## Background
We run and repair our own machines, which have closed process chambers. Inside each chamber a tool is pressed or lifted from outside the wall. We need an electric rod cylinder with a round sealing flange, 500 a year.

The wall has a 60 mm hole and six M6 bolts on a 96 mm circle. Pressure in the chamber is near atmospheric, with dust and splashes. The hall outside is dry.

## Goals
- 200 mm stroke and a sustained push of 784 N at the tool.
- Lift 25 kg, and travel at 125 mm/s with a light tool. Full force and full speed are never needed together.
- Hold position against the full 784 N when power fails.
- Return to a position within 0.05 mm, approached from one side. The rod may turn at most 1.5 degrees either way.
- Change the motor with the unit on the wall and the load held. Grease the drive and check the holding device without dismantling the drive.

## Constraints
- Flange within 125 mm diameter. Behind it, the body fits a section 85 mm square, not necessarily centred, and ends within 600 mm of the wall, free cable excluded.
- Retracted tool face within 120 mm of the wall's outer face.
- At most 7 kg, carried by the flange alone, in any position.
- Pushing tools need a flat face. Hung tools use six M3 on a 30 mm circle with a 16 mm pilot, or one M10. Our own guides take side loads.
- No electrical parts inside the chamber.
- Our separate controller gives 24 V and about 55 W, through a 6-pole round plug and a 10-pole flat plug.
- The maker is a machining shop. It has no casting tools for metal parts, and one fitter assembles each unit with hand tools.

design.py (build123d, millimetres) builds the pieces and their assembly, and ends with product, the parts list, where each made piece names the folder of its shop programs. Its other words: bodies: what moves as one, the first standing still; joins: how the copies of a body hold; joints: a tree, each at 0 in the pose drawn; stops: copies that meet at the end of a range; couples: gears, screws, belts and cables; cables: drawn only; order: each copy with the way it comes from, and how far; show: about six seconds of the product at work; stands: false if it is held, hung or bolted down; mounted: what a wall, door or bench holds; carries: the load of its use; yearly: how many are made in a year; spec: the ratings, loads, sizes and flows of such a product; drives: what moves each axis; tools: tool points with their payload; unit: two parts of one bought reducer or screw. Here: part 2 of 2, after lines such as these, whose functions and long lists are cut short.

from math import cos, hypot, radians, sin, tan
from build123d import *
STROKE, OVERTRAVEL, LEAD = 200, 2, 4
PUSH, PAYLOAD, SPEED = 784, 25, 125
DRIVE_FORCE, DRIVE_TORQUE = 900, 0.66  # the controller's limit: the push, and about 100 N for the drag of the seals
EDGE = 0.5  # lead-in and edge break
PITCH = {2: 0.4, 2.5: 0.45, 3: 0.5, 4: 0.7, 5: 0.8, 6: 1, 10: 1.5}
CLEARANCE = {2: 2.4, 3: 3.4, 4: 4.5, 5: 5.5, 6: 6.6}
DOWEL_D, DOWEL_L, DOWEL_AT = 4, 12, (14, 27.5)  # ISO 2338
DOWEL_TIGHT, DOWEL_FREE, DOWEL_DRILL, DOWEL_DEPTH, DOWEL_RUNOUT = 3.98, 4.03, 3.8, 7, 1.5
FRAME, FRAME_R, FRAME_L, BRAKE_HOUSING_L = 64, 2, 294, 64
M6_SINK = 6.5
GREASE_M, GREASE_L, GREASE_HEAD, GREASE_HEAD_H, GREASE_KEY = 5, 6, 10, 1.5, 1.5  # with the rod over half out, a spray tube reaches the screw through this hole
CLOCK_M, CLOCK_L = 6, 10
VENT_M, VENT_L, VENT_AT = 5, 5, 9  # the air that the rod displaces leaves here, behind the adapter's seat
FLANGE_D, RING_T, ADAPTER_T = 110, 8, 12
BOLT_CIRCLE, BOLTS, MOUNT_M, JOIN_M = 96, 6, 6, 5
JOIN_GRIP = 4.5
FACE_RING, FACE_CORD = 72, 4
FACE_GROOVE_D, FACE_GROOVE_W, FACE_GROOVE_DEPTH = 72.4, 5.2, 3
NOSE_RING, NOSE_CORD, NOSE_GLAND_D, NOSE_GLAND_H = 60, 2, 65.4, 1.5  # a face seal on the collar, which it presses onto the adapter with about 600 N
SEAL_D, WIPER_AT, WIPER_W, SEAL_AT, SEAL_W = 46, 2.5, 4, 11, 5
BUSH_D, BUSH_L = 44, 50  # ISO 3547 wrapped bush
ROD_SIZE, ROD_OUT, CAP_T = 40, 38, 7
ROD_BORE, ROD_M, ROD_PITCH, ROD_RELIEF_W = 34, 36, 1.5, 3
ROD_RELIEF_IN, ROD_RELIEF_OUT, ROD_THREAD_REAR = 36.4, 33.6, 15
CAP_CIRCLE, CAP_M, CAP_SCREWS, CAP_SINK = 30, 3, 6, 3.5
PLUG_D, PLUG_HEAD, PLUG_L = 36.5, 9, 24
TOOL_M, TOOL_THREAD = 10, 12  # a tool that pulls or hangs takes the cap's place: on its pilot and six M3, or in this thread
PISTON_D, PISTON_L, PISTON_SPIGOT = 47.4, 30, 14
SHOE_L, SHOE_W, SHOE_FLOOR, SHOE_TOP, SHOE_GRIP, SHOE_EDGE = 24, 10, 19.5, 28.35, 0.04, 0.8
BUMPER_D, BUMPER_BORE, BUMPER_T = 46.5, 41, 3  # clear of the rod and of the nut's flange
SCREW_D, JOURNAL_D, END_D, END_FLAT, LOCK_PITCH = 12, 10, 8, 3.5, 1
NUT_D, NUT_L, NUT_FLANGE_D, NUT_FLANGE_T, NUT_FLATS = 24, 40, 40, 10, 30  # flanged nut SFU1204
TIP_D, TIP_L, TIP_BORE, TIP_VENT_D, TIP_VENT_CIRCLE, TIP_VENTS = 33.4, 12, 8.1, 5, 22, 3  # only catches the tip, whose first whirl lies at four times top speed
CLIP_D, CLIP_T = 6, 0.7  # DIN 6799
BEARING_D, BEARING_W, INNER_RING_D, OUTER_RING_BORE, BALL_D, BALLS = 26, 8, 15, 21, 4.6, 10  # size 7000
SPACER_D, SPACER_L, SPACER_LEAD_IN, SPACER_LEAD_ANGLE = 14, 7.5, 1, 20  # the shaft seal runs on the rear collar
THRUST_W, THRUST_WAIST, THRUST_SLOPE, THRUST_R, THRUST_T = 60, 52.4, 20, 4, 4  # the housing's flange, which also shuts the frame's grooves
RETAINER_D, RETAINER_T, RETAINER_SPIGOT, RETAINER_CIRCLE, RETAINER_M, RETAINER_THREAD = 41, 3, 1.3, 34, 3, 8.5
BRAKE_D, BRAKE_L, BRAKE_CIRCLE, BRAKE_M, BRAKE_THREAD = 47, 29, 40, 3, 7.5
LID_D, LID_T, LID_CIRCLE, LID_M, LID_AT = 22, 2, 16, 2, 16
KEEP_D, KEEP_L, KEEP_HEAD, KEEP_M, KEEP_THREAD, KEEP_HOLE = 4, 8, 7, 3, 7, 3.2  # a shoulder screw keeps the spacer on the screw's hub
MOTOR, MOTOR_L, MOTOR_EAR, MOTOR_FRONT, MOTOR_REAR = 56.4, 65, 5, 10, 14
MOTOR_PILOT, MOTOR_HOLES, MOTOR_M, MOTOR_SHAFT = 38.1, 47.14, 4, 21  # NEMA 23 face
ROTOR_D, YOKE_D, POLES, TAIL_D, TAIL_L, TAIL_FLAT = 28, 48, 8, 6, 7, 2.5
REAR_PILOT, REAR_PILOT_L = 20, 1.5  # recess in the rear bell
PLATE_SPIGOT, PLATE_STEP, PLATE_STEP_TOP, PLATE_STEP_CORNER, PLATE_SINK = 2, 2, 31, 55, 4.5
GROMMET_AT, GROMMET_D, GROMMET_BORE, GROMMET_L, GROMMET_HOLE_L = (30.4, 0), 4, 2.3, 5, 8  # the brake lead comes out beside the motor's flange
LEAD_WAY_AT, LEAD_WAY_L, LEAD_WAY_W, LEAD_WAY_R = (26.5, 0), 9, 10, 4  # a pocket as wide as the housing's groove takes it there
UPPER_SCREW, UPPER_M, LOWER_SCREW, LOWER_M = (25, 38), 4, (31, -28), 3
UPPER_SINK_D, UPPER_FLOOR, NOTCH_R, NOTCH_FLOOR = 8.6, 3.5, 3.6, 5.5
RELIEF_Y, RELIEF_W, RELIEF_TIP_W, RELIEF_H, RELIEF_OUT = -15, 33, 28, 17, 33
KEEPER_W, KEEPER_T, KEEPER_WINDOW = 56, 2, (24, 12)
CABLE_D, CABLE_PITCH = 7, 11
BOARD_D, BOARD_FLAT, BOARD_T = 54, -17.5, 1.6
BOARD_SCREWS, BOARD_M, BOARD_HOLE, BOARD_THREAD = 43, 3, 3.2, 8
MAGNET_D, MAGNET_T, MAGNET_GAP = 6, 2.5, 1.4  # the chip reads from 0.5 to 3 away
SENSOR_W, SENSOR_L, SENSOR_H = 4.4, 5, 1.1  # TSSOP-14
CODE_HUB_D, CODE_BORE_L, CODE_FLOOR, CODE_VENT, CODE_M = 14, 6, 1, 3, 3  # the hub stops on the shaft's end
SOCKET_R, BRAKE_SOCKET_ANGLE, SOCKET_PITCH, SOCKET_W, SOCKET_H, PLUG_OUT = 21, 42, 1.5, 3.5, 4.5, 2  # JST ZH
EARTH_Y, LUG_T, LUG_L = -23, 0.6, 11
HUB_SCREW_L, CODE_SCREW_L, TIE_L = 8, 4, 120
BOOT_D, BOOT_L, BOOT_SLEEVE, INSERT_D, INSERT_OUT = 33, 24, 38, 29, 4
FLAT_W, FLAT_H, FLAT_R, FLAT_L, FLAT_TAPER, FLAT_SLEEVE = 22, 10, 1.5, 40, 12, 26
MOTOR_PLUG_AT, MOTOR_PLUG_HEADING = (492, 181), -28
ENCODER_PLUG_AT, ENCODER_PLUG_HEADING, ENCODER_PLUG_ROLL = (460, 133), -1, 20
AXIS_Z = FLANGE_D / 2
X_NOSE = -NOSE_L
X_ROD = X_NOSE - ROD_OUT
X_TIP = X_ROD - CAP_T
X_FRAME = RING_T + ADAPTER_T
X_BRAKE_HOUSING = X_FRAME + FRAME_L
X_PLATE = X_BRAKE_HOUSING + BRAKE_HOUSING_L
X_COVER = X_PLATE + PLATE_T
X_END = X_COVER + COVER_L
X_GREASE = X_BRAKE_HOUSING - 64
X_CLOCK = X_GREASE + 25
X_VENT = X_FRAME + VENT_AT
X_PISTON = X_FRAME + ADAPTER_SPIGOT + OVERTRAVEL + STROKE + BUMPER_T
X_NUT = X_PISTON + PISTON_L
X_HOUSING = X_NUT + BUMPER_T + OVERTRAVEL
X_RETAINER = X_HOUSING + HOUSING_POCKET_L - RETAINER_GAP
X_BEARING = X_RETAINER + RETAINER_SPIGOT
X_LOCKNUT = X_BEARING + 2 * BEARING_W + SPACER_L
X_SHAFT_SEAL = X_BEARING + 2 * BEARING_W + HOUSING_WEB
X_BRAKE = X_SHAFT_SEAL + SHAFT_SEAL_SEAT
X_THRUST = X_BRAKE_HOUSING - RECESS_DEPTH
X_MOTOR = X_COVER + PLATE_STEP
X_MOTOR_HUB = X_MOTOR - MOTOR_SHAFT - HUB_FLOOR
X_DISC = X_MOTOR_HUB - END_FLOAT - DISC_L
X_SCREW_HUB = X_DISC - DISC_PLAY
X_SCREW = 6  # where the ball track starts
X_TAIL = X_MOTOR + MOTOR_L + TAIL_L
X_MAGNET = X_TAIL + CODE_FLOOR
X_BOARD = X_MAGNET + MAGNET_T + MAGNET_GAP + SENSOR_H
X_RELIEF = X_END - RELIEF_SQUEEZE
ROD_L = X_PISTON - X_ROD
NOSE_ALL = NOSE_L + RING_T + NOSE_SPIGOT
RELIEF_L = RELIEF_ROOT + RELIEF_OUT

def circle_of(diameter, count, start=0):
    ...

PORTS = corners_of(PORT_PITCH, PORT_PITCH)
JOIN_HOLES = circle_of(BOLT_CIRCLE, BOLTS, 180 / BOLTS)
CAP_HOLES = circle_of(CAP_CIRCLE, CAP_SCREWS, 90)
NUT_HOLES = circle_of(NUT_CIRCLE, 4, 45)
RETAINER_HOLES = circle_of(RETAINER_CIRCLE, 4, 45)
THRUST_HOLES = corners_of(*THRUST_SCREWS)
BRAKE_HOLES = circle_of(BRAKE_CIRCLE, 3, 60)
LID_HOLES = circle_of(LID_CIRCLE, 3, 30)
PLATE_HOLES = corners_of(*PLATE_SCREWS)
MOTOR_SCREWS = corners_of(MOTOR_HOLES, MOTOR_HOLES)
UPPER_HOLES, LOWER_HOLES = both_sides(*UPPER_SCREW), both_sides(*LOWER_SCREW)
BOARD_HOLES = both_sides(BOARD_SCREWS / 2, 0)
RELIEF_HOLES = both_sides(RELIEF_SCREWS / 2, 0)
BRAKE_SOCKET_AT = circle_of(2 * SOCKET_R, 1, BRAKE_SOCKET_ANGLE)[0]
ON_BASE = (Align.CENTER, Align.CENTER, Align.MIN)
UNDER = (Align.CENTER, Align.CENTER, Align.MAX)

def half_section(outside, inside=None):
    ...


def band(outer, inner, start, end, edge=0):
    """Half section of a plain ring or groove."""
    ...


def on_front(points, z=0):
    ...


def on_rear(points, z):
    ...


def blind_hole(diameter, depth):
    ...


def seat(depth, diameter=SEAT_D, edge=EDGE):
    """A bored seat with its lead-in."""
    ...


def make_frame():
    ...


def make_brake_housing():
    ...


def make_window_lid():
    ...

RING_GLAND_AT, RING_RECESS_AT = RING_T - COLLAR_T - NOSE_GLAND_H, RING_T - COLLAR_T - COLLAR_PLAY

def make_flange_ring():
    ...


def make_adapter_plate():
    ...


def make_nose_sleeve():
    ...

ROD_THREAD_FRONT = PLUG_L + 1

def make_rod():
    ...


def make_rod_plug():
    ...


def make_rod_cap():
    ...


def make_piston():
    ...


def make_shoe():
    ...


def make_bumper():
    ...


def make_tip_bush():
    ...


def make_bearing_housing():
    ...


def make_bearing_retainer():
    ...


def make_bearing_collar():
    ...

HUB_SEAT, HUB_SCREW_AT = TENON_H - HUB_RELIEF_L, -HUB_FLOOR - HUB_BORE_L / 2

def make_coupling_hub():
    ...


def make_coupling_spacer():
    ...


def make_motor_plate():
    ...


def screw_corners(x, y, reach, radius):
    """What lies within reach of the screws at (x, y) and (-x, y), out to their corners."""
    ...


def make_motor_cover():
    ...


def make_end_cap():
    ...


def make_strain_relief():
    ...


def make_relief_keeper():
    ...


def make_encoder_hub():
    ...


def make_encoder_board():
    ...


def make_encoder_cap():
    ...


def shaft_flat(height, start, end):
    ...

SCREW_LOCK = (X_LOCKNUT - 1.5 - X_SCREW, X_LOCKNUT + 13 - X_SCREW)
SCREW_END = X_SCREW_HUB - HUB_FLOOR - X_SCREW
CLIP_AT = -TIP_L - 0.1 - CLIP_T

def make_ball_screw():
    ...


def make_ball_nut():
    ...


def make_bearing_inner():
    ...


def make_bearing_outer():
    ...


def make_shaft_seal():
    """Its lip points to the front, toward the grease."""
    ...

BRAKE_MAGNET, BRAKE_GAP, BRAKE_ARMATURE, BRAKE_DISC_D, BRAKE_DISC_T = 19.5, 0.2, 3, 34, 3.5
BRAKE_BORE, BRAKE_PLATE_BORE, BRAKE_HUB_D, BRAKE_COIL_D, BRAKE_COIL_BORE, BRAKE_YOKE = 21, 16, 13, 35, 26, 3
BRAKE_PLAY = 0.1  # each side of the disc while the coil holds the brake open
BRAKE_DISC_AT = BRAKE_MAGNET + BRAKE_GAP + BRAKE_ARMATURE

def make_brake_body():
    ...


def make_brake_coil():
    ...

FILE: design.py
def make_brake_disc():
    front, rear, hub = BRAKE_DISC_AT + BRAKE_PLAY, BRAKE_DISC_AT + BRAKE_DISC_T - BRAKE_PLAY, BRAKE_HUB_D
    with BuildPart() as disc:
        revolve(half_section([(hub, BRAKE_MAGNET - 1), (hub, front), (BRAKE_DISC_D, front), (BRAKE_DISC_D, rear), (hub, rear), (hub, BRAKE_L - EDGE)]), Axis.Z)
        with BuildSketch():
            Circle(END_D / 2)
            with Locations((0, END_FLAT + 0.01)):
                Rectangle(END_D, END_D, align=(Align.CENTER, Align.MIN), mode=Mode.SUBTRACT)
        extrude(amount=BRAKE_L, mode=Mode.SUBTRACT)
    return disc.part


STACK_END = MOTOR_L - MOTOR_REAR
COIL_END, POLE_W, SHOE_D = 4, 5, 31


def motor_outline():
    with BuildSketch() as outline:
        Rectangle(MOTOR, MOTOR)
        for y in (MOTOR_HOLES / 2, -MOTOR_HOLES / 2):
            add(screw_corners(MOTOR_HOLES / 2, y, 4.2, 4.2), mode=Mode.SUBTRACT)
    return outline.sketch


def make_motor_front():
    with BuildPart() as bell:
        with BuildSketch():
            RectangleRounded(MOTOR, MOTOR, 4.5)
        extrude(amount=MOTOR_EAR)
        extrude(motor_outline(), MOTOR_FRONT)
        Cylinder(MOTOR_PILOT / 2 - 0.02, 1.6, align=UNDER)
        revolve(band(YOKE_D, 26, MOTOR_EAR, MOTOR_FRONT), Axis.Z, mode=Mode.SUBTRACT)
        Hole(END_D / 2 + 0.01)
        with on_front(MOTOR_SCREWS):
            Hole(CLEARANCE[MOTOR_M] / 2)
    return bell.part


def make_motor_stator():
    with BuildPart() as stator:
        with BuildSketch(Plane.XY.offset(MOTOR_FRONT)):
            add(motor_outline())
            Circle(YOKE_D / 2, mode=Mode.SUBTRACT)
            Circle(SHOE_D / 2)
            with PolarLocations(YOKE_D / 4, POLES):
                Rectangle(YOKE_D / 2 + 1, POLE_W)
            with PolarLocations(ROTOR_D / 2, POLES, 180 / POLES):
                Rectangle(POLE_W, 2, mode=Mode.SUBTRACT)
            Circle(ROTOR_D / 2 + 0.1, mode=Mode.SUBTRACT)
        extrude(amount=STACK_END - MOTOR_FRONT)
    return stator.part


def make_motor_winding():
    with BuildPart() as winding:
        revolve(band(YOKE_D - 2, SHOE_D + 2, MOTOR_FRONT - COIL_END, STACK_END + COIL_END, 1.5), Axis.Z)
        with BuildSketch(Plane.XY.offset(MOTOR_FRONT)):
            with PolarLocations(YOKE_D / 4, POLES):
                Rectangle(YOKE_D / 2, POLE_W)
        extrude(amount=STACK_END - MOTOR_FRONT, mode=Mode.SUBTRACT)
    return winding.part


def make_motor_rear():
    with BuildPart() as bell:
        extrude(Pos(0, 0, STACK_END) * motor_outline(), MOTOR_REAR)
        revolve(band(YOKE_D, 26, STACK_END, STACK_END + COIL_END + 1), Axis.Z, mode=Mode.SUBTRACT)
        Hole(TAIL_D / 2 + 0.01)
        with on_rear([(0, 0)], MOTOR_L):
            seat(REAR_PILOT_L, REAR_PILOT, 0.3)
        with on_rear(BOARD_HOLES, MOTOR_L):
            blind_hole(BOARD_M, BOARD_THREAD)
        with on_rear([(0, EARTH_Y)], MOTOR_L):
            blind_hole(3, 7)
    return bell.part


def make_motor_rotor():
    front, tail, a, b = END_D - 0.01, TAIL_D - 0.01, MOTOR_FRONT + 1, STACK_END - 1
    with BuildPart() as rotor:
        revolve(half_section([(front, -MOTOR_SHAFT, EDGE), (front, MOTOR_FRONT), (12, MOTOR_FRONT), (12, a), (ROTOR_D, a), (ROTOR_D, b), (12, b), (12, STACK_END),
                              (tail, STACK_END), (tail, MOTOR_L + TAIL_L, EDGE)]), Axis.Z)
        revolve(band(ROTOR_D + 1, ROTOR_D - 4, (a + b) / 2 - 1.5, (a + b) / 2 + 1.5), Axis.Z, mode=Mode.SUBTRACT)  # magnet between the toothed cups
        shaft_flat(END_FLAT, -MOTOR_SHAFT, -5)
        shaft_flat(TAIL_FLAT, MOTOR_L + 1, MOTOR_L + TAIL_L)
    return rotor.part


CATCH_AT, CATCH_W, CATCH_L, CATCH_OUT = 1.4, 1.5, 1.2, 0.35  # catch of the plugs


def make_socket(length, width, height):
    """A shrouded header with a key rib and a window for the plug's catch."""
    with BuildPart() as socket:
        Box(length, width, height, align=ON_BASE)
        with Locations((0, 0, 1)):
            Box(length - 1.2, width - 1.2, height, align=ON_BASE, mode=Mode.SUBTRACT)
        with Locations((length / 2 - 0.9, width / 2 - 0.9, 0)):
            Box(0.6, 0.6, height, align=ON_BASE)
        with Locations((0, -width / 2, CATCH_AT - 0.05)):
            Box(CATCH_W + 0.2, 1.4, CATCH_L + 0.1, align=ON_BASE, mode=Mode.SUBTRACT)
    return socket.part


def make_plug(length, width, height):
    with BuildPart() as plug:
        with Locations((0, 0, 1)):
            Box(length - 1.2, width - 1.2, height - 1 + PLUG_OUT, align=ON_BASE)
        with Locations((length / 2 - 0.9, width / 2 - 0.9, 0)):
            Box(0.6, 0.6, height, align=ON_BASE, mode=Mode.SUBTRACT)
        with BuildSketch(Plane.YZ), Locations((0.6 - width / 2, CATCH_AT)):
            Polygon((0, 0), (0, CATCH_L), (-CATCH_OUT, CATCH_L), (-CATCH_OUT, CATCH_L - 0.3), align=None)
        extrude(amount=CATCH_W / 2, both=True)
    return plug.part


def zh_size(pins):
    return (pins - 1) * SOCKET_PITCH + 3, SOCKET_W, SOCKET_H


XH_SIZE = (17.4, 5.75, 7)  # JST XH, 6 pins


def make_magnet():
    with BuildPart() as magnet:
        revolve(half_section([(MAGNET_D, 0, 0.2), (MAGNET_D, MAGNET_T, 0.2)]), Axis.Z)
    return magnet.part


def make_sensor():
    with BuildPart() as sensor:
        Box(SENSOR_W, SENSOR_L, SENSOR_H, align=UNDER)
    return sensor.part


def make_earth_lug():
    with BuildPart() as lug:
        with BuildSketch():
            Circle(3.2)
            Rectangle(LUG_L, 3, align=(Align.MAX, Align.CENTER))
            Circle(1.6, mode=Mode.SUBTRACT)
        extrude(amount=LUG_T)
        with Locations((-LUG_L, 0, 0)):
            Box(5, 3, 3, align=(Align.MIN, Align.CENTER, Align.MIN))
    return lug.part


def make_grommet():
    with BuildPart() as grommet:
        revolve(band(GROMMET_D + 0.2, GROMMET_BORE, 0, GROMMET_L, 0.2), Axis.Z)
    return grommet.part


def make_rod_bush():
    with BuildPart() as bush:
        revolve(band(BUSH_D + 0.05, ROD_SIZE + 0.01, 0, BUSH_L, EDGE), Axis.Z)
    return bush.part


def make_wiper():
    w = WIPER_W
    with BuildPart() as wiper:
        revolve(half_section([(SEAL_D + 0.1, 0), (SEAL_D + 0.1, w)], [(43, 0), (42, 1.2), (ROD_SIZE - 0.4, 0.2), (ROD_SIZE - 0.4, 0.8), (41, 2.5), (41, w)]), Axis.Z)
    return wiper.part


def make_rod_seal():
    w = SEAL_W - 0.5
    with BuildPart() as seal:
        revolve(half_section([(SEAL_D - 0.4, 0), (SEAL_D + 0.4, w), (44.4, w), (43, 2)], [(ROD_SIZE + 0.4, 0), (ROD_SIZE - 0.5, w), (41.6, w)]), Axis.Z)
    return seal.part


def make_o_ring(bore, cord):
    with BuildPart() as ring:
        Torus((bore + cord) / 2, cord / 2)
    return ring.part


def make_clip():
    with BuildPart() as clip:
        with BuildSketch():
            Circle(6)
            Circle(CLIP_D / 2, mode=Mode.SUBTRACT)
            Rectangle(6, 5.2, align=(Align.MIN, Align.CENTER), mode=Mode.SUBTRACT)
        extrude(amount=CLIP_T)
    return clip.part


def make_locknut():
    with BuildPart() as nut:
        with BuildSketch():
            RegularPolygon(8, 6, major_radius=False)
        extrude(amount=8.4)
        revolve(half_section([(15, 8.4), (15, 11.4, 1.1)]), Axis.Z)
        Hole(JOURNAL_D / 2)
    return nut.part


def make_dowel():
    with BuildPart() as pin:
        revolve(half_section([(DOWEL_D, 0, 0.4), (DOWEL_D, DOWEL_L, 0.4)]), Axis.Z)
    return pin.part


def make_motor_boot():
    with BuildPart() as boot:
        Cylinder(BOOT_D / 2, BOOT_L, align=ON_BASE)
        fillet(boot.edges().sort_by(Axis.Z)[-1], 7)
        with Locations((0, 0, BOOT_L)):
            Cone(7, 5, BOOT_SLEEVE, align=ON_BASE)
        with on_front([(0, 0)]):
            blind_hole(INSERT_D, BOOT_L / 2)
    return boot.part


def make_motor_insert():
    with BuildPart() as insert:
        revolve(half_section([(INSERT_D, -INSERT_OUT, 1), (INSERT_D, BOOT_L / 2)]), Axis.Z)
        with on_front(circle_of(15, 6), -INSERT_OUT):
            blind_hole(3.5, 10)
        with Locations((0, INSERT_D / 2, -INSERT_OUT)):
            Box(3, 4, INSERT_OUT, align=ON_BASE, mode=Mode.SUBTRACT)
    return insert.part


LATCH_W, LATCH_L, LATCH_AT, LATCH_T = 15, 11, 9, 0.6


def make_encoder_plug():
    with BuildPart() as plug:
        with BuildSketch():
            RectangleRounded(FLAT_W, FLAT_H, FLAT_R)
        extrude(amount=FLAT_L)
        with BuildSketch(Plane.XY.offset(FLAT_L)):
            RectangleRounded(FLAT_W, FLAT_H, FLAT_R)
        with BuildSketch(Plane.XY.offset(FLAT_L + FLAT_TAPER)):
            RectangleRounded(FLAT_H + 2, FLAT_H, 4.5)
        loft(ruled=True)
        with Locations((0, 0, FLAT_L + FLAT_TAPER)):
            Cone(4.9, 4.2, FLAT_SLEEVE, align=ON_BASE)
        Box(FLAT_W - 4, FLAT_H - 4, 8, align=ON_BASE, mode=Mode.SUBTRACT)
        with Locations((0, 1, 1)):
            Box(FLAT_W - 9, 1.6, 7, align=ON_BASE)
    return plug.part


def make_plug_latch():
    with BuildPart() as latch:
        with Locations((0, FLAT_H / 2, LATCH_AT)):
            Box(LATCH_W, LATCH_T, LATCH_L, align=(Align.CENTER, Align.MIN, Align.MIN))
    return latch.part


# ---- Screws: the head bears on z = 0 and the shank points to -z
def hex_socket(across, top, depth):
    with BuildSketch(Plane.XY.offset(top)) as socket:
        RegularPolygon(across / 2, 6, major_radius=False)
    extrude(socket.sketch, -depth, mode=Mode.SUBTRACT)


def shank(m, length):
    return [(m, -length, m / 10), (m, 0)]


def make_cap_screw(m, length):
    head, key = {3: (5.5, 2.5), 4: (7, 3), 5: (8.5, 4), 6: (10, 5)}[m]
    with BuildPart() as screw:
        revolve(half_section([*shank(m, length), (head, 0), (head, m, m / 10)]), Axis.Z)
        hex_socket(key, m, 0.55 * m)
    return screw.part


def domed_head(diameter, rim, top, height):
    with BuildSketch(Plane.XZ) as head:
        with BuildLine():
            Polyline((top / 2, height), (0, height), (0, 0), (diameter / 2, 0), (diameter / 2, rim))
            RadiusArc((top / 2, height), (diameter / 2, rim), diameter / 2)
        make_face()
    return head.sketch


def make_button_screw(m, length):
    head, height, key = 1.9 * m, 0.55 * m, 2.5
    with BuildPart() as screw:
        revolve(half_section(shank(m, length)), Axis.Z)
        revolve(domed_head(head, 0.15 * height, 1.25 * key, height), Axis.Z)
        hex_socket(key, height, 0.6 * height)
    return screw.part


def make_grease_plug():
    with BuildPart() as plug:
        revolve(half_section(shank(GREASE_M, GREASE_L)), Axis.Z)
        with BuildSketch(Plane.XZ):
            with BuildLine():
                Polyline((GREASE_KEY, GREASE_HEAD_H), (0, GREASE_HEAD_H), (0, 0), (GREASE_HEAD / 2, 0), (GREASE_HEAD / 2, 0.3))
                RadiusArc((GREASE_KEY, GREASE_HEAD_H), (GREASE_HEAD / 2, 0.3), GREASE_HEAD)
            make_face()
        revolve(axis=Axis.Z)
        hex_socket(GREASE_KEY, GREASE_HEAD_H, 2)
    return plug.part


def make_shoulder_screw():
    with BuildPart() as screw:
        revolve(half_section([(KEEP_M, -KEEP_THREAD, 0.3), (KEEP_M, 0), (KEEP_D, 0), (KEEP_D, KEEP_L), (KEEP_HEAD, KEEP_L), (KEEP_HEAD, KEEP_L + KEEP_M, 0.3)]), Axis.Z)
        hex_socket(2, KEEP_L + KEEP_M, 1.8)
    return screw.part


def make_pan_screw(d, length, head=5.6, point=0.3):
    with BuildPart() as screw:
        revolve(half_section([(d, -length, point), (d, 0)]), Axis.Z)
        revolve(domed_head(head, 1.1, 3.2, 2.4), Axis.Z)
        with Locations(Pos(0, 0, 2.4), Pos(0, 0, 2.4) * Rot(0, 0, 90)):
            Box(3, 0.7, 1.4, align=UNDER, mode=Mode.SUBTRACT)
    return screw.part


def make_countersunk_screw(m, length):
    head, key = 2.24 * m, {2: 1.3, 6: 4}[m]
    with BuildPart() as screw:
        revolve(half_section([(m, -length, m / 10), (m, (m - head) / 2), (head, 0)]), Axis.Z)
        hex_socket(key, 0, 0.44 * m)
    return screw.part


def make_set_screw(m, length):
    with BuildPart() as screw:
        revolve(half_section(shank(m, length)), Axis.Z)
        hex_socket(m / 2, 0, 0.39 * length)
    return screw.part


# ---- Places
def point(station, x=0, y=0):
    return [station, x, AXIS_Z + y]


def at(station, x=0, y=0):
    """A piece's own axes at a station, z toward the motor."""
    return Location(Plane(origin=point(station, x, y), x_dir=(0, 1, 0), z_dir=(1, 0, 0)))


def facing_front(station, x=0, y=0):
    return at(station, x, y) * Rot(180, 0, 0)


def on_floor(place, heading, height):
    c, s = cos(radians(heading)), sin(radians(heading))
    return Location(Plane(origin=(*place, height), x_dir=(-s, c, 0), z_dir=(c, s, 0)))


BEARING_PLACES = (at(X_BEARING), facing_front(X_BEARING + 2 * BEARING_W))  # face to face: clamping the outer rings sets the ground-in preload
HUB_PLACES = (at(X_SCREW_HUB), at(X_MOTOR_HUB) * Rot(0, 0, 90) * Rot(180, 0, 0))
ROTOR_PLACE = at(X_MOTOR) * Rot(0, 0, -90)
CODE_PLACE = at(X_TAIL) * Rot(0, 0, -90)
ENCODER_SOCKET = at(X_BOARD + BOARD_T, 0, SOCKET_R)
BRAKE_SOCKET = at(X_BOARD + BOARD_T, *BRAKE_SOCKET_AT) * Rot(0, 0, BRAKE_SOCKET_ANGLE - 90)
MOTOR_SOCKET = at(X_MOTOR + MOTOR_L - XH_SIZE[2], 0, MOTOR / 2 + XH_SIZE[1] / 2)
MOTOR_PIGTAIL = on_floor(MOTOR_PLUG_AT, MOTOR_PLUG_HEADING, BOOT_D / 2)
FLAT_LIFT = (FLAT_W / 2 - FLAT_R) * sin(radians(ENCODER_PLUG_ROLL)) + (FLAT_H / 2 - FLAT_R) * cos(radians(ENCODER_PLUG_ROLL)) + FLAT_R
ENCODER_PIGTAIL = on_floor(ENCODER_PLUG_AT, ENCODER_PLUG_HEADING, FLAT_LIFT) * Rot(0, 0, ENCODER_PLUG_ROLL)

if __name__ == "__main__":
    shoe, bumper, collar, hub, dowel = make_shoe(), make_bumper(), make_bearing_collar(), make_coupling_hub(), make_dowel()
    inner_ring, outer_ring = make_bearing_inner(), make_bearing_outer()
    m6x16, m6x70, m5x12, m4x12, m4x16, m4x20 = (make_cap_screw(*size) for size in ((6, 16), (6, 70), (5, 12), (4, 12), (4, 16), (4, 20)))
    m3x8, m3x10, m3x35 = (make_cap_screw(3, length) for length in (8, 10, 35))
    button_12, button_16, m2x6, grub = make_button_screw(4, 12), make_button_screw(4, 16), make_countersunk_screw(2, 6), make_set_screw(4, HUB_SCREW_L)
    pan_20, pan_120, tapping = make_pan_screw(BOARD_M, 20), make_pan_screw(LOWER_M, TIE_L), make_pan_screw(2.9, 9.5, 5.5, 1.1)
    top, lid_x = AXIS_Z + FRAME / 2, X_BRAKE_HOUSING + LID_AT
    assembly = Compound(children=[
        at(X_FRAME) * make_frame(),  # Frame-1
        at(X_BRAKE_HOUSING) * make_brake_housing(),  # Brake housing-1
        Pos(lid_x, 0, top) * make_window_lid(),  # Window lid-1
        at(RING_T) * make_adapter_plate(),  # Adapter plate-1
        at(0) * make_flange_ring(),  # Flange ring-1
        at(X_NOSE) * make_nose_sleeve(),  # Nose sleeve-1
        at(X_NOSE + NOSE_ALL - BUSH_L) * make_rod_bush(),  # Rod bush-1
        at(X_NOSE + WIPER_AT) * make_wiper(),  # Wiper-1
        at(X_NOSE + SEAL_AT) * make_rod_seal(),  # Rod seal-1
        at(FACE_GROOVE_DEPTH - FACE_CORD / 2) * make_o_ring(FACE_RING, FACE_CORD),  # Face ring-1
        at(RING_GLAND_AT + NOSE_GLAND_H / 2) * make_o_ring(NOSE_RING, NOSE_CORD),  # Nose ring-1
        at(X_ROD) * make_rod(),  # Rod-1
        at(X_ROD) * make_rod_plug(),  # Rod plug-1
        at(X_TIP) * make_rod_cap(),  # Rod cap-1
        at(X_PISTON) * make_piston(),  # Piston-1
        *[at(X_PISTON + PISTON_L / 2, side * SHOE_FLOOR) * Rot(0, side * 90, 0) * shoe for side in (1, -1)],  # Shoe
        *[at(x) * bumper for x in (X_PISTON - BUMPER_T, X_NUT)],  # Bumper
        at(X_NUT) * make_ball_nut(),  # Ball nut-1
        at(X_SCREW) * make_ball_screw(),  # Ball screw-1
        at(X_SCREW - TIP_L) * make_tip_bush(),  # Tip bush-1
        at(X_SCREW + CLIP_AT) * make_clip(),  # Tip clip-1
        at(X_HOUSING) * make_bearing_housing(),  # Bearing housing-1
        at(X_RETAINER) * make_bearing_retainer(),  # Bearing retainer-1
        *[place * outer_ring for place in BEARING_PLACES],  # Bearing outer ring
        *[place * inner_ring for place in BEARING_PLACES],  # Bearing inner ring
        *[at(x - SPACER_L) * collar for x in (X_BEARING, X_LOCKNUT)],  # Bearing collar
        at(X_SHAFT_SEAL) * make_shaft_seal(),  # Shaft seal-1
        at(X_LOCKNUT) * make_locknut(),  # Locknut-1
        at(X_BRAKE) * make_brake_body(),  # Brake body-1
        at(X_BRAKE) * make_brake_coil(),  # Brake coil-1
        at(X_BRAKE) * make_brake_disc(),  # Brake disc-1
        *[place * hub for place in HUB_PLACES],  # Coupling hub
        at(X_DISC) * make_coupling_spacer(),  # Coupling spacer-1
        at(X_SCREW_HUB + HUB_SEAT) * make_shoulder_screw(),  # Spacer screw-1
        at(X_PLATE) * make_motor_plate(),  # Motor plate-1
        at(X_MOTOR - GROMMET_L, *GROMMET_AT) * make_grommet(),  # Lead grommet-1
        at(X_MOTOR) * make_motor_front(),  # Motor front bell-1
        at(X_MOTOR) * make_motor_stator(),  # Motor stator-1
        at(X_MOTOR) * make_motor_winding(),  # Motor winding-1
        at(X_MOTOR) * make_motor_rear(),  # Motor rear bell-1
        ROTOR_PLACE * make_motor_rotor(),  # Motor rotor-1
        MOTOR_SOCKET * make_socket(*XH_SIZE),  # Motor socket-1
        MOTOR_SOCKET * make_plug(*XH_SIZE),  # Motor lead plug-1
        at(X_BOARD) * make_encoder_board(),  # Encoder board-1
        at(X_BOARD) * make_sensor(),  # Encoder sensor-1
        ENCODER_SOCKET * make_socket(*zh_size(10)),  # Encoder socket-1
        ENCODER_SOCKET * make_plug(*zh_size(10)),  # Encoder lead plug-1
        BRAKE_SOCKET * make_socket(*zh_size(2)),  # Brake socket-1
        BRAKE_SOCKET * make_plug(*zh_size(2)),  # Brake lead plug-1
        at(X_MAGNET) * make_magnet(),  # Encoder magnet-1
        CODE_PLACE * make_encoder_hub(),  # Encoder hub-1
        facing_front(X_BOARD) * make_encoder_cap(),  # Encoder cap-1
        at(X_MOTOR + MOTOR_L, 0, EARTH_Y) * make_earth_lug(),  # Earth lug-1
        at(X_COVER) * make_motor_cover(),  # Motor cover-1
        at(X_END) * make_end_cap(),  # End cap-1
        at(X_RELIEF, 0, RELIEF_Y) * make_strain_relief(),  # Strain relief-1
        at(X_END - KEEPER_T, 0, RELIEF_Y) * make_relief_keeper(),  # Relief keeper-1
        MOTOR_PIGTAIL * make_motor_boot(),  # Motor plug boot-1
        MOTOR_PIGTAIL * make_motor_insert(),  # Motor plug-1
        ENCODER_PIGTAIL * make_encoder_plug(),  # Encoder plug-1
        ENCODER_PIGTAIL * make_plug_latch(),  # Encoder plug latch-1
        *[at(x, *DOWEL_AT) * dowel for x in (X_FRAME + DOWEL_DEPTH - DOWEL_L, X_BRAKE_HOUSING - DOWEL_DEPTH, X_PLATE - DOWEL_DEPTH)],  # Dowel
        *[facing_front(RING_T + M6_SINK, *p) * m6x16 for p in PORTS],  # Adapter screw
        *[at(RING_T + JOIN_GRIP, *p) * m5x12 for p in JOIN_HOLES],  # Flange screw
        *[facing_front(X_TIP + CAP_SINK, *p) * m3x8 for p in CAP_HOLES],  # Cap screw
        *[at(X_NUT + NUT_FLANGE_T, *p) * m4x20 for p in NUT_HOLES],  # Nut screw
        *[facing_front(X_RETAINER - RETAINER_T, *p) * m3x10 for p in RETAINER_HOLES],  # Retainer screw
        *[at(X_THRUST + THRUST_T, *p) * m3x10 for p in THRUST_HOLES],  # Thrust screw
        *[at(X_BRAKE + BRAKE_L, *p) * m3x35 for p in BRAKE_HOLES],  # Brake screw
        *[at(X_PLATE - M6_SINK, *p) * m6x70 for p in PORTS],  # Housing screw
        *[at(X_MOTOR - PLATE_SINK, *p) * m4x16 for p in PLATE_HOLES],  # Plate screw
        *[at(X_MOTOR + MOTOR_EAR, *p) * m4x12 for p in MOTOR_SCREWS],  # Motor screw
        *[place * Rot(0, 0, turn) * Pos(0, tip + HUB_SCREW_L, HUB_SCREW_AT) * Rot(-90, 0, 0) * grub for place in HUB_PLACES for turn, tip in ((0, END_FLAT), (-90, END_D / 2))],  # Hub set screw
        CODE_PLACE * Pos(0, TAIL_FLAT + CODE_SCREW_L, -CODE_BORE_L / 2) * Rot(-90, 0, 0) * make_set_screw(CODE_M, CODE_SCREW_L),  # Encoder set screw-1
        *[at(X_BOARD + BOARD_T, *p) * pan_20 for p in BOARD_HOLES],  # Encoder screw
        at(X_MOTOR + MOTOR_L + LUG_T, 0, EARTH_Y) * make_pan_screw(3, 6),  # Earth screw-1
        *[facing_front(X_PLATE, *p) * button_16 for p in UPPER_HOLES],  # Cover screw
        *[at(X_END + UPPER_FLOOR, *p) * button_12 for p in UPPER_HOLES],  # End cap screw
        *[at(X_END + NOTCH_FLOOR, *p) * pan_120 for p in LOWER_HOLES],  # Long screw
        *[facing_front(X_END - KEEPER_T, x, RELIEF_Y) * tapping for x, _ in RELIEF_HOLES],  # Relief screw
        *[Pos(lid_x + x, y, top + LID_T) * m2x6 for x, y in LID_HOLES],  # Lid screw
        Pos(X_GREASE, 0, top) * make_grease_plug(),  # Grease plug-1
        Pos(X_VENT, 0, top) * make_set_screw(VENT_M, VENT_L),  # Vent plug-1
        Pos(X_CLOCK, 0, top) * make_countersunk_screw(CLOCK_M, CLOCK_L),  # Clocking screw-1
    ])


# ---- Product
def made(folder, material, finish, **more):
    return {"folder": folder, "material": material, "finish": finish, **more}


def bought(name, material, finish, grams, **more):
    return {"bought": name, "material": material, "finish": finish, "grams": grams, **more}


def thread(male, d, pitch, start, end, x=0, y=0):
    return {"male": male, "d": d, "pitch": pitch, "from": [x, y, start], "to": [x, y, end]}


def copies(name, count):
    return [f"{name}-{k + 1}" for k in range(count)]


def put(names, way=None, travel=0, **more):
    step = {"put": [names] if isinstance(names, str) else names, **more}
    return {**step, "from": way, "travel": travel} if way else step


def via(station, x, y, *way):
    return ["frame", point(station, x, y), list(way)]


def at_plug(place, length):
    way = place.z_axis.direction
    return ["frame", list(place.position + way * length), list(-way)]


FRONT, REAR, TOP, FAR, NEAR = [-1, 0, 0], [1, 0, 0], [0, 0, 1], [0, 1, 0], [0, -1, 0]
AL_6061, AL_6063, AL_7075, ACETAL, STEEL = "aluminium 6061-T6", "aluminium 6063-T6", "aluminium 7075-T6", "acetal (POM)", "steel C45"
SCREW_SET = "rolled ball screw 12 x 4, grade C10, machined ends, with flanged nut SFU1204"
THRUST_BEARING = "angular contact ball bearing 7000 A, 10 x 26 x 8, of a matched DF pair with light preload"
BRAKE = "spring-applied holding brake 24 V 6.6 W 0.75 N m, 47 x 29, with lead"  # 1.7 times the 0.45 N m that the full push drives back
STEPPER = "hybrid stepper motor NEMA 23, 1.8 deg, 24 V 2 A 1.4 N m, double shaft"
ROUND_PLUG = "6-pole round cable plug 5 A with boot"
FLAT_PLUG = "10-pole flat cable plug 1 A with latch"
MOTOR_PARTS = ["Motor front bell-1", "Motor stator-1", "Motor winding-1", "Motor rear bell-1", "Motor rotor-1", "Motor socket-1"]
X_BOARD_PLUG = X_BOARD + BOARD_T + SOCKET_H + PLUG_OUT
MOTOR_LEAD_Y = MOTOR / 2 + XH_SIZE[1] / 2

product = {
    "name": "Electric rod cylinder with sealing flange and brake, 200 mm stroke",
    "yearly": 500,
    "pieces": {
        "Frame": made("frame", AL_6063, "aluminium"),
        "Brake housing": made("brake_housing", AL_6063, "aluminium"),
        "Window lid": made("window_lid", "stainless steel 303", "stainless steel"),
        "Adapter plate": made("adapter_plate", AL_6061, "aluminium"),
        "Flange ring": made("flange_ring", AL_6061, "aluminium"),
        "Nose sleeve": made("nose_sleeve", AL_6061, "aluminium"),
        "Rod": made("rod", "stainless steel 304", "stainless steel",
                    threads=[thread(False, ROD_M, ROD_PITCH, PLUG_HEAD, ROD_THREAD_FRONT), thread(False, ROD_M, ROD_PITCH, ROD_L, ROD_L - ROD_THREAD_REAR)]),
        "Rod plug": made("rod_plug", "stainless steel 303", "stainless steel", threads=[thread(True, ROD_M, ROD_PITCH, PLUG_HEAD + ROD_RELIEF_W, PLUG_L)]),
        "Rod cap": made("rod_cap", "stainless steel 303", "stainless steel"),
        "Piston": made("piston", AL_6061, "aluminium", threads=[thread(True, ROD_M, ROD_PITCH, -ROD_RELIEF_W, -PISTON_SPIGOT)]),
        "Shoe": made("shoe", ACETAL, "white plastic"),
        "Bumper": made("bumper", "rubber NBR", "#b8862d rubber"),
        "Tip bush": made("tip_bush", ACETAL, "white plastic"),
        "Bearing housing": made("bearing_housing", AL_6061, "aluminium"),
        "Bearing retainer": made("bearing_retainer", STEEL, "blackened steel"),
        "Bearing collar": made("bearing_collar", STEEL, "blackened steel"),
        "Coupling hub": made("coupling_hub", AL_7075, "aluminium"),
        "Coupling spacer": made("coupling_spacer", ACETAL, "black plastic"),
        "Motor plate": made("motor_plate", AL_6061, "aluminium"),
        "Motor cover": made("motor_cover", AL_6063, "aluminium"),
        "End cap": made("end_cap", "ABS V0", "#d6d8db plastic"),
        "Strain relief": made("strain_relief", "rubber CR", "black rubber"),
        "Relief keeper": made("relief_keeper", "galvanised steel DX51D", "zinc steel"),
        "Encoder hub": made("encoder_hub", "brass C360", "brass"),
        "Encoder board": made("encoder_board", "FR4", "green"),
        "Encoder cap": made("encoder_cap", "ABS V0", "black plastic"),

        "Ball screw": bought(SCREW_SET, "steel", "steel", 265, threads=[
            thread(True, JOURNAL_D, LOCK_PITCH, *SCREW_LOCK), thread(False, KEEP_M, PITCH[KEEP_M], SCREW_END, SCREW_END - KEEP_THREAD)]),
        "Ball nut": bought(SCREW_SET, "steel", "steel", 140),
        "Bearing outer ring": bought(THRUST_BEARING, "bearing steel 100Cr6", "steel", 10),
        "Bearing inner ring": bought(THRUST_BEARING, "bearing steel 100Cr6", "steel", 9),
        "Brake body": bought(BRAKE, "steel", "zinc steel", 220),
        "Brake coil": bought(BRAKE, "copper", "copper", 40),
        "Brake disc": bought(BRAKE, "steel", "dark grey paint", 15),
        "Motor front bell": bought(STEPPER, "aluminium", "aluminium", 55),
        "Motor stator": bought(STEPPER, "steel", "black paint", 440),
        "Motor winding": bought(STEPPER, "copper", "copper", 130),
        "Motor rear bell": bought(STEPPER, "aluminium", "aluminium", 85, threads=[
            *[thread(False, BOARD_M, PITCH[BOARD_M], MOTOR_L, MOTOR_L - BOARD_THREAD, *p) for p in BOARD_HOLES],
            thread(False, 3, PITCH[3], MOTOR_L, MOTOR_L - 7, 0, EARTH_Y)]),
        "Motor rotor": bought(STEPPER, "steel", "steel", 200),
        "Motor socket": bought(STEPPER, "PA6", "white plastic", 1),
        "Motor lead plug": bought("JST XHP-6 plug, 3 A", "PA6", "white plastic", 1),
        "Encoder sensor": bought("magnetic encoder chip AS5047D, A, B and index, 5 V", "epoxy", "black plastic", 0.1),
        "Encoder socket": bought("JST B10B-ZR socket, 1 A", "PA6", "white plastic", 0.4),
        "Encoder lead plug": bought("JST ZHR-10 plug, 1 A", "PA6", "white plastic", 0.3),
        "Brake socket": bought("JST B2B-ZR socket, 1 A", "PA6", "white plastic", 0.2),
        "Brake lead plug": bought("JST ZHR-2 plug, 1 A", "PA6", "white plastic", 0.1),
        "Encoder magnet": bought("NdFeB disc magnet 6 x 2.5, magnetised across", "steel", "nickel", 0.5),
        "Earth lug": bought("crimp ring terminal M3", "copper", "tin", 0.5),
        "Motor plug boot": bought(ROUND_PLUG, "PVC", "black plastic", 14),
        "Motor plug": bought(ROUND_PLUG, "PA6", "white plastic", 12),
        "Encoder plug": bought(FLAT_PLUG, "PVC", "black plastic", 16),
        "Encoder plug latch": bought(FLAT_PLUG, "stainless steel 304", "stainless steel", 1),
        "Lead grommet": bought("rubber cable bush 2.3 x 4 x 5", "rubber CR", "black rubber", 0.1),
        "Rod bush": bought("PTFE-lined wrapped bush 40 x 44 x 50", "bronze", "bronze", 100),
        "Wiper": bought("rod wiper 40 x 46 x 4", "rubber FKM", "black rubber", 2),
        "Rod seal": bought("U-cup rod seal 40 x 46 x 4.5", "rubber FKM", "black rubber", 2),
        "Shaft seal": bought("radial shaft seal 14 x 22 x 4", "rubber NBR", "black rubber", 2),
        "Face ring": {"bought": f"ORING {FACE_RING}x{FACE_CORD}", "material": "rubber FKM", "finish": "black rubber"},
        "Nose ring": {"bought": f"ORING {NOSE_RING}x{NOSE_CORD}", "material": "rubber FKM", "finish": "black rubber"},
        "Tip clip": {"bought": "DIN6799 6"},
        "Locknut": {"bought": "ISO10511 M10x1"},
        "Dowel": {"bought": "ISO2338 4x12"},
        "Adapter screw": {"bought": "ISO4762 M6x16"},
        "Flange screw": {"bought": "ISO4762 M5x12", "finish": "stainless steel"},
        "Cap screw": {"bought": "ISO4762 M3x8", "finish": "stainless steel"},
        "Nut screw": {"bought": "ISO4762 M4x20"},
        "Retainer screw": {"bought": "ISO4762 M3x10"},
        "Thrust screw": {"bought": "ISO4762 M3x10"},
        "Brake screw": {"bought": "ISO4762 M3x35"},
        "Spacer screw": bought("socket shoulder screw 4 x 8, M3", "steel", "blackened steel", 2, threads=[thread(True, KEEP_M, PITCH[KEEP_M], 0, -KEEP_THREAD)]),
        "Housing screw": {"bought": "ISO4762 M6x70"},
        "Plate screw": {"bought": "ISO4762 M4x16"},
        "Motor screw": {"bought": "ISO4762 M4x12"},
        "Hub set screw": {"bought": "ISO4026 M4x8"},
        "Encoder set screw": {"bought": "ISO4026 M3x4"},
        "Encoder screw": {"bought": "ISO7045 M3x20"},
        "Earth screw": {"bought": "ISO7045 M3x6"},
        "Cover screw": {"bought": "ISO7380 M4x16", "finish": "stainless steel"},
        "End cap screw": {"bought": "ISO7380 M4x12", "finish": "stainless steel"},
        "Long screw": bought("pan head tie screw M3 x 120, threaded 12 long", "stainless steel 304", "stainless steel", 7, threads=[thread(True, LOWER_M, PITCH[LOWER_M], 12 - TIE_L, -TIE_L)]),
        "Relief screw": {"bought": "TAPPING 2.9x9.5"},
        "Lid screw": {"bought": "ISO10642 M2x6", "finish": "blackened steel"},
        "Grease plug": bought("thin-head socket screw M5 x 6", "stainless steel 304", "stainless steel", 1.5, threads=[thread(True, GREASE_M, PITCH[GREASE_M], 0, -GREASE_L)]),
        "Vent plug": bought("porous sintered vent plug M5 x 5, hex socket", "bronze", "bronze", 0.5, threads=[thread(True, VENT_M, PITCH[VENT_M], 0, -VENT_L)]),
        "Clocking screw": {"bought": "ISO10642 M6x10", "finish": "stainless steel"},
    },
    "bodies": {
        "frame": ["Frame-1"],
        "rod": ["Rod-1", "Rod plug-1", "Rod cap-1", "Piston-1", "Ball nut-1", *copies("Shoe", 2), *copies("Bumper", 2), *copies("Cap screw", 6), *copies("Nut screw", 4)],
        "screw": ["Ball screw-1", "Tip bush-1", "Tip clip-1", *copies("Bearing inner ring", 2), *copies("Bearing collar", 2), "Locknut-1", "Brake disc-1",
                  *copies("Coupling hub", 2), "Coupling spacer-1", "Spacer screw-1", *copies("Hub set screw", 4), "Motor rotor-1", "Encoder hub-1", "Encoder magnet-1", "Encoder set screw-1"],
    },
    "joins": [
        ["Rod bush-1", "Nose sleeve-1", "press"], ["Lead grommet-1", "Motor plate-1", "press"], ["Shaft seal-1", "Bearing housing-1", "press"],
        ["Face ring-1", "Flange ring-1", "press"],  # stretched onto its groove's inner wall until the chamber's wall squeezes it
        ["Shoe-1", "Piston-1", "press"], ["Shoe-2", "Piston-1", "press"],  # a light press; in use the frame's grooves keep them in
        ["Bumper-1", "Piston-1", "glue"], ["Bumper-2", "Piston-1", "glue"],
        ["Rod plug-1", "Rod-1", "glue"], ["Vent plug-1", "Frame-1", "glue"],  # thread sealant
        # Medium thread locker, on what turns or takes the reversing thrust:
        ["Rod-1", "Piston-1", "glue"], ["Encoder set screw-1", "Encoder hub-1", "glue"], ["Spacer screw-1", "Ball screw-1", "glue"],
        *[[screw, "Frame-1", "glue"] for screw in copies("Thrust screw", 4)],
        *[[screw, "Piston-1", "glue"] for screw in copies("Nut screw", 4)],
        *[[screw, "Bearing housing-1", "glue"] for screw in copies("Retainer screw", 4) + copies("Brake screw", 3)],
        *[[screw, f"Coupling hub-{k // 2 + 1}", "glue"] for k, screw in enumerate(copies("Hub set screw", 4))],
        ["Dowel-1", "Frame-1", "press"], ["Dowel-2", "Frame-1", "press"], ["Dowel-3", "Brake housing-1", "press"],
        ["Encoder magnet-1", "Encoder hub-1", "glue"],
        ["Encoder sensor-1", "Encoder board-1", "solder"], ["Encoder socket-1", "Encoder board-1", "solder"], ["Brake socket-1", "Encoder board-1", "solder"],
        *[[f"{name} lead plug-1", f"{name} socket-1", "snap"] for name in ("Motor", "Encoder", "Brake")],  # friction locks, which let go at a firm pull
    ],
    "joints": [
        {"name": "stroke", "type": "slide", "on": "frame", "moves": "rod", "at": point(X_NOSE), "axis": FRONT, "range": [-OVERTRAVEL, STROKE + OVERTRAVEL]},
        {"name": "screw", "type": "hinge", "on": "frame", "moves": "screw", "at": point(X_BEARING + BEARING_W), "axis": REAR},
    ],
    "stops": [
        {"joint": "stroke", "at": -OVERTRAVEL, "between": ["Bumper-2", "Bearing housing-1"]},
        {"joint": "stroke", "at": STROKE + OVERTRAVEL, "between": ["Bumper-1", "Adapter plate-1"]},
    ],
    "couples": [{"follows": "screw", "drive": "stroke", "ratio": 360 / LEAD, "between": ["Ball screw-1", "Ball nut-1"], "unit": True}],
    # 900 N at the nut take 0.66 N m of the motor's 1.4 at 4 mm lead, and leave 784 N at the tool.
    # As on every stepper axis, the force falls with speed: the full push to 20 mm/s, 25 kg lifted to about 60 mm/s, about 5 kg at top speed.
    "drives": [{"joint": "stroke", "by": ["Motor stator-1", "Motor rotor-1"], "rated": DRIVE_FORCE, "peak": DRIVE_FORCE, "speed": SPEED, "brake": True}],
    "tools": [{"on": "Rod cap-1", "at": point(X_TIP), "payload_kg": PAYLOAD}],  # lifted along the rod; lying level, the load needs a guide of its own
    # Rails, all from the separate 24 V controller, whose stop button cuts phases and brake together:
    #   phases A and B, 24 V 2 A, controller's chopper -> round plug -> motor pigtail -> motor lead -> motor socket
    #   earth -> round plug -> motor pigtail -> earth lead -> lug on the motor's rear bell
    #   brake, 24 V 0.28 A, controller's brake output -> flat plug -> encoder pigtail -> board -> brake lead -> coil
    # No cable moves with the rod.
    "cables": [
        {"d": CABLE_D, "finish": "black rubber", "through": [
            via(X_RELIEF, -CABLE_PITCH / 2, RELIEF_Y, 1, 0, 0), via(X_RELIEF + RELIEF_L + 3, -CABLE_PITCH / 2, RELIEF_Y, 1, 0, 0),
            via(584, 14, -26, 0.7, 0.68, -0.22), via(603, 74, -38, 0, 1, -0.1), via(582, 132, -39, -0.74, 0.67, 0), at_plug(MOTOR_PIGTAIL, BOOT_L + BOOT_SLEEVE)]},
        {"d": CABLE_D, "finish": "black rubber", "through": [
            via(X_RELIEF, CABLE_PITCH / 2, RELIEF_Y, 1, 0, 0), via(X_RELIEF + RELIEF_L + 3, CABLE_PITCH / 2, RELIEF_Y, 1, 0, 0),
            via(577, 22, -26, 0.68, 0.68, -0.28), via(595, 74, -42, 0, 1, -0.15), via(578, 117, -46, -0.74, 0.67, -0.03), at_plug(ENCODER_PIGTAIL, FLAT_L + FLAT_TAPER + FLAT_SLEEVE)]},
        {"d": 3.5, "finish": "red plastic", "through": [
            via(X_MOTOR + MOTOR_L + PLUG_OUT, 0, MOTOR_LEAD_Y, 1, 0, 0), via(466, 0, MOTOR_LEAD_Y, 1, 0, 0), via(479, -13, MOTOR_LEAD_Y, 0, -1, 0),
            via(479, -29.5, 14, 0, 0, -1), via(479, -29.5, -3, 0, 0, -1), via(480, -17.5, RELIEF_Y, 0.15, 1, 0), via(X_RELIEF + 1, -CABLE_PITCH / 2, RELIEF_Y, 1, 0, 0)]},
        {"d": 1.8, "finish": "green plastic", "through": [
            via(X_MOTOR + MOTOR_L + 1.5, -LUG_L, EARTH_Y, 0, -1, 0), via(462, -18.5, -24, 1, 0, -0.1), via(469.5, -11, -25, 0, 1, 0), via(469.5, 15, -25, 0, 1, 0),
            via(477, 22.5, -25, 1, 0, 0), via(484, 15, -24, 0, -1, 0.15), via(485, 2, -20, 0.1, -1, 0.3), via(X_RELIEF + 1, -CABLE_PITCH / 2, RELIEF_Y - 2, 1, 0, 0)]},
        {"d": 3, "finish": "grey plastic", "through": [
            via(X_BOARD_PLUG, 0, SOCKET_R, 1, 0, 0), via(484, -9, SOCKET_R, 0, -1, 0), via(484, -18, 12, 0, 0, -1), via(484, -9, 3, 0, 1, 0),
            via(484, -3.5, 3, 0, 1, 0), via(484, CABLE_PITCH / 2, -6, 0, 0, -1), via(X_RELIEF + 1, CABLE_PITCH / 2, RELIEF_Y, 1, 0, 0)]},
        {"d": 2.2, "finish": "yellow plastic", "through": [
            via(X_BRAKE + BRAKE_MAGNET - 5, BRAKE_D / 2 + 1, 0, 1, 0.4, 0), via(X_BRAKE + BRAKE_L, *LEAD_WAY_AT, 1, 0, 0), via(X_PLATE - 3.5, *LEAD_WAY_AT, 1, 0, 0),
            via(X_MOTOR - 3.5, *GROMMET_AT, 1, 0, 0), via(X_BOARD_PLUG, *GROMMET_AT, 1, 0, 0),
            via(X_BOARD_PLUG + 10, 23, 7, 0, -0.72, 0.7), via(X_BOARD_PLUG, *BRAKE_SOCKET_AT, -1, 0, 0)]},
    ],
    "order": [
        put("Frame-1"),
        put("Dowel-1", FRONT, 12), put("Dowel-2", REAR, 12),
        {"group": "bearing", "steps": [
            put("Bearing housing-1"),
            put(["Bearing outer ring-2", "Bearing inner ring-2"], FRONT, 45), put(["Bearing outer ring-1", "Bearing inner ring-1"], FRONT, 35),
            put("Bearing retainer-1", FRONT, 28), put(copies("Retainer screw", 4), FRONT, 32), put("Shaft seal-1", REAR, 20)]},
        {"group": "rod", "steps": [put("Rod-1"), put("Rod plug-1", FRONT, 26)]},
        {"group": "drive", "steps": [
            put(["Ball screw-1", "Ball nut-1"]),
            put("Piston-1", FRONT, 280), put(copies("Nut screw", 4), REAR, 110),
            put("Shoe-1", FAR, 12), put("Shoe-2", NEAR, 12), put("Bumper-1", FRONT, 250), put("Bumper-2", REAR, 110),
            put("Tip bush-1", FRONT, 22), put("Tip clip-1", NEAR, 16),
            put("Bearing collar-1", REAR, 85), put("@bearing", REAR, 100), put("Bearing collar-2", REAR, 62), put("Locknut-1", REAR, 58),
            put(["Brake body-1", "Brake coil-1", "Brake disc-1"], REAR, 45), put(copies("Brake screw", 3), REAR, 50),
            put("Coupling hub-1", REAR, 18), put("Coupling spacer-1", REAR, 10), put("Spacer screw-1", REAR, 24), put("Hub set screw-1", TOP, 14), put("Hub set screw-2", FAR, 14),
            put("@rod", FRONT, 250)]},
        put("@drive", REAR, 420), put("Clocking screw-1", TOP, 14), put(copies("Thrust screw", 4), REAR, 70),
        put("Brake housing-1", REAR, 58), put(copies("Housing screw", 4), REAR, 80), put("Dowel-3", REAR, 12),
        put("Adapter plate-1", FRONT, 128), put(copies("Adapter screw", 4), FRONT, 30),
        {"group": "nose", "steps": [put("Nose sleeve-1"), put("Rod bush-1", REAR, 55), put("Rod seal-1", FRONT, 20), put("Wiper-1", FRONT, 12), put("Nose ring-1", FRONT, 68)]},
        put("@nose", FRONT, 118), put("Flange ring-1", FRONT, 112), put(copies("Flange screw", 6), REAR, 25),
        put("Rod cap-1", FRONT, 10), put(copies("Cap screw", 6), FRONT, 14),
        put("Motor plate-1", REAR, 15), put(copies("Plate screw", 4), REAR, 24), put("Lead grommet-1", REAR, 14),
        {"group": "board", "steps": [put("Encoder board-1"), put("Encoder sensor-1", FRONT, 8), put(["Encoder socket-1", "Brake socket-1"], REAR, 8)]},
        {"group": "code", "steps": [put("Encoder hub-1"), put("Encoder magnet-1", REAR, 6)]},
        {"group": "motor", "steps": [
            put(MOTOR_PARTS), put("@code", REAR, 14), put("Encoder set screw-1", FAR, 8),
            put("Encoder cap-1", REAR, 16), put("@board", REAR, 8), put(copies("Encoder screw", 2), REAR, 26),
            put("Coupling hub-2", FRONT, 18), put("Hub set screw-3", FAR, 14), put("Hub set screw-4", TOP, 14)]},
        put("@motor", REAR, 32), put(copies("Motor screw", 4), REAR, 85),
        # The brake lead's contacts pass the grommet bare, and are clipped into their plug here.
        put("Brake lead plug-1", REAR, 12), put("Motor cover-1", REAR, 100), put(copies("Cover screw", 2), FRONT, 20),
        # The pigtails are threaded through the end cap before their inner plugs are crimped on; their slack lets it hang aside here.
        put(["Motor lead plug-1", "Encoder lead plug-1"], REAR, 45), put("Earth lug-1", REAR, 45), put("Earth screw-1", REAR, 50),
        {"group": "end", "steps": [put("End cap-1"), put("Strain relief-1", FRONT, 52), put("Relief keeper-1", FRONT, 8), put(copies("Relief screw", 2), FRONT, 14)]},
        put("@end", REAR, 12), put(copies("End cap screw", 2), REAR, 18), put(copies("Long screw", 2), REAR, 130),
        put(["Motor plug boot-1", "Motor plug-1"], TOP, 30), put(["Encoder plug-1", "Encoder plug latch-1"], TOP, 30),
        put("Window lid-1", TOP, 10), put(copies("Lid screw", 3), TOP, 10), put(["Grease plug-1", "Vent plug-1"], TOP, 10), put("Face ring-1", FRONT, 112),
    ],
    "show": [
        {"move": {"stroke": STROKE}, "seconds": 2}, {"move": {"stroke": 120}, "seconds": 1},
        {"move": {"stroke": 160}, "seconds": 1}, {"move": {"stroke": 0}, "seconds": 2},
    ],
    "carries": [{"on": ["Rod cap-1"], "newtons": PUSH, "way": REAR}],
    "stands": False,
    "mounted": ["Flange ring-1"],  # by the user's six M6, through adapter plate and flange ring
    "spec": {
        "grams": 6000,
        "volts": 24,
        "watts": 55,
        "loads": [{"on": "Rod cap-1", "newtons": PUSH, "way": REAR}, {"joint": "screw", "newton_metres": DRIVE_TORQUE}],
        "mates": [["Flange ring-1", f"PCD {BOLT_CIRCLE}"], ["Motor plate-1", "NEMA 23"], ["Rod plug-1", f"M{TOOL_M}"], ["Rod plug-1", f"PCD {CAP_CIRCLE}"]],
    },
}
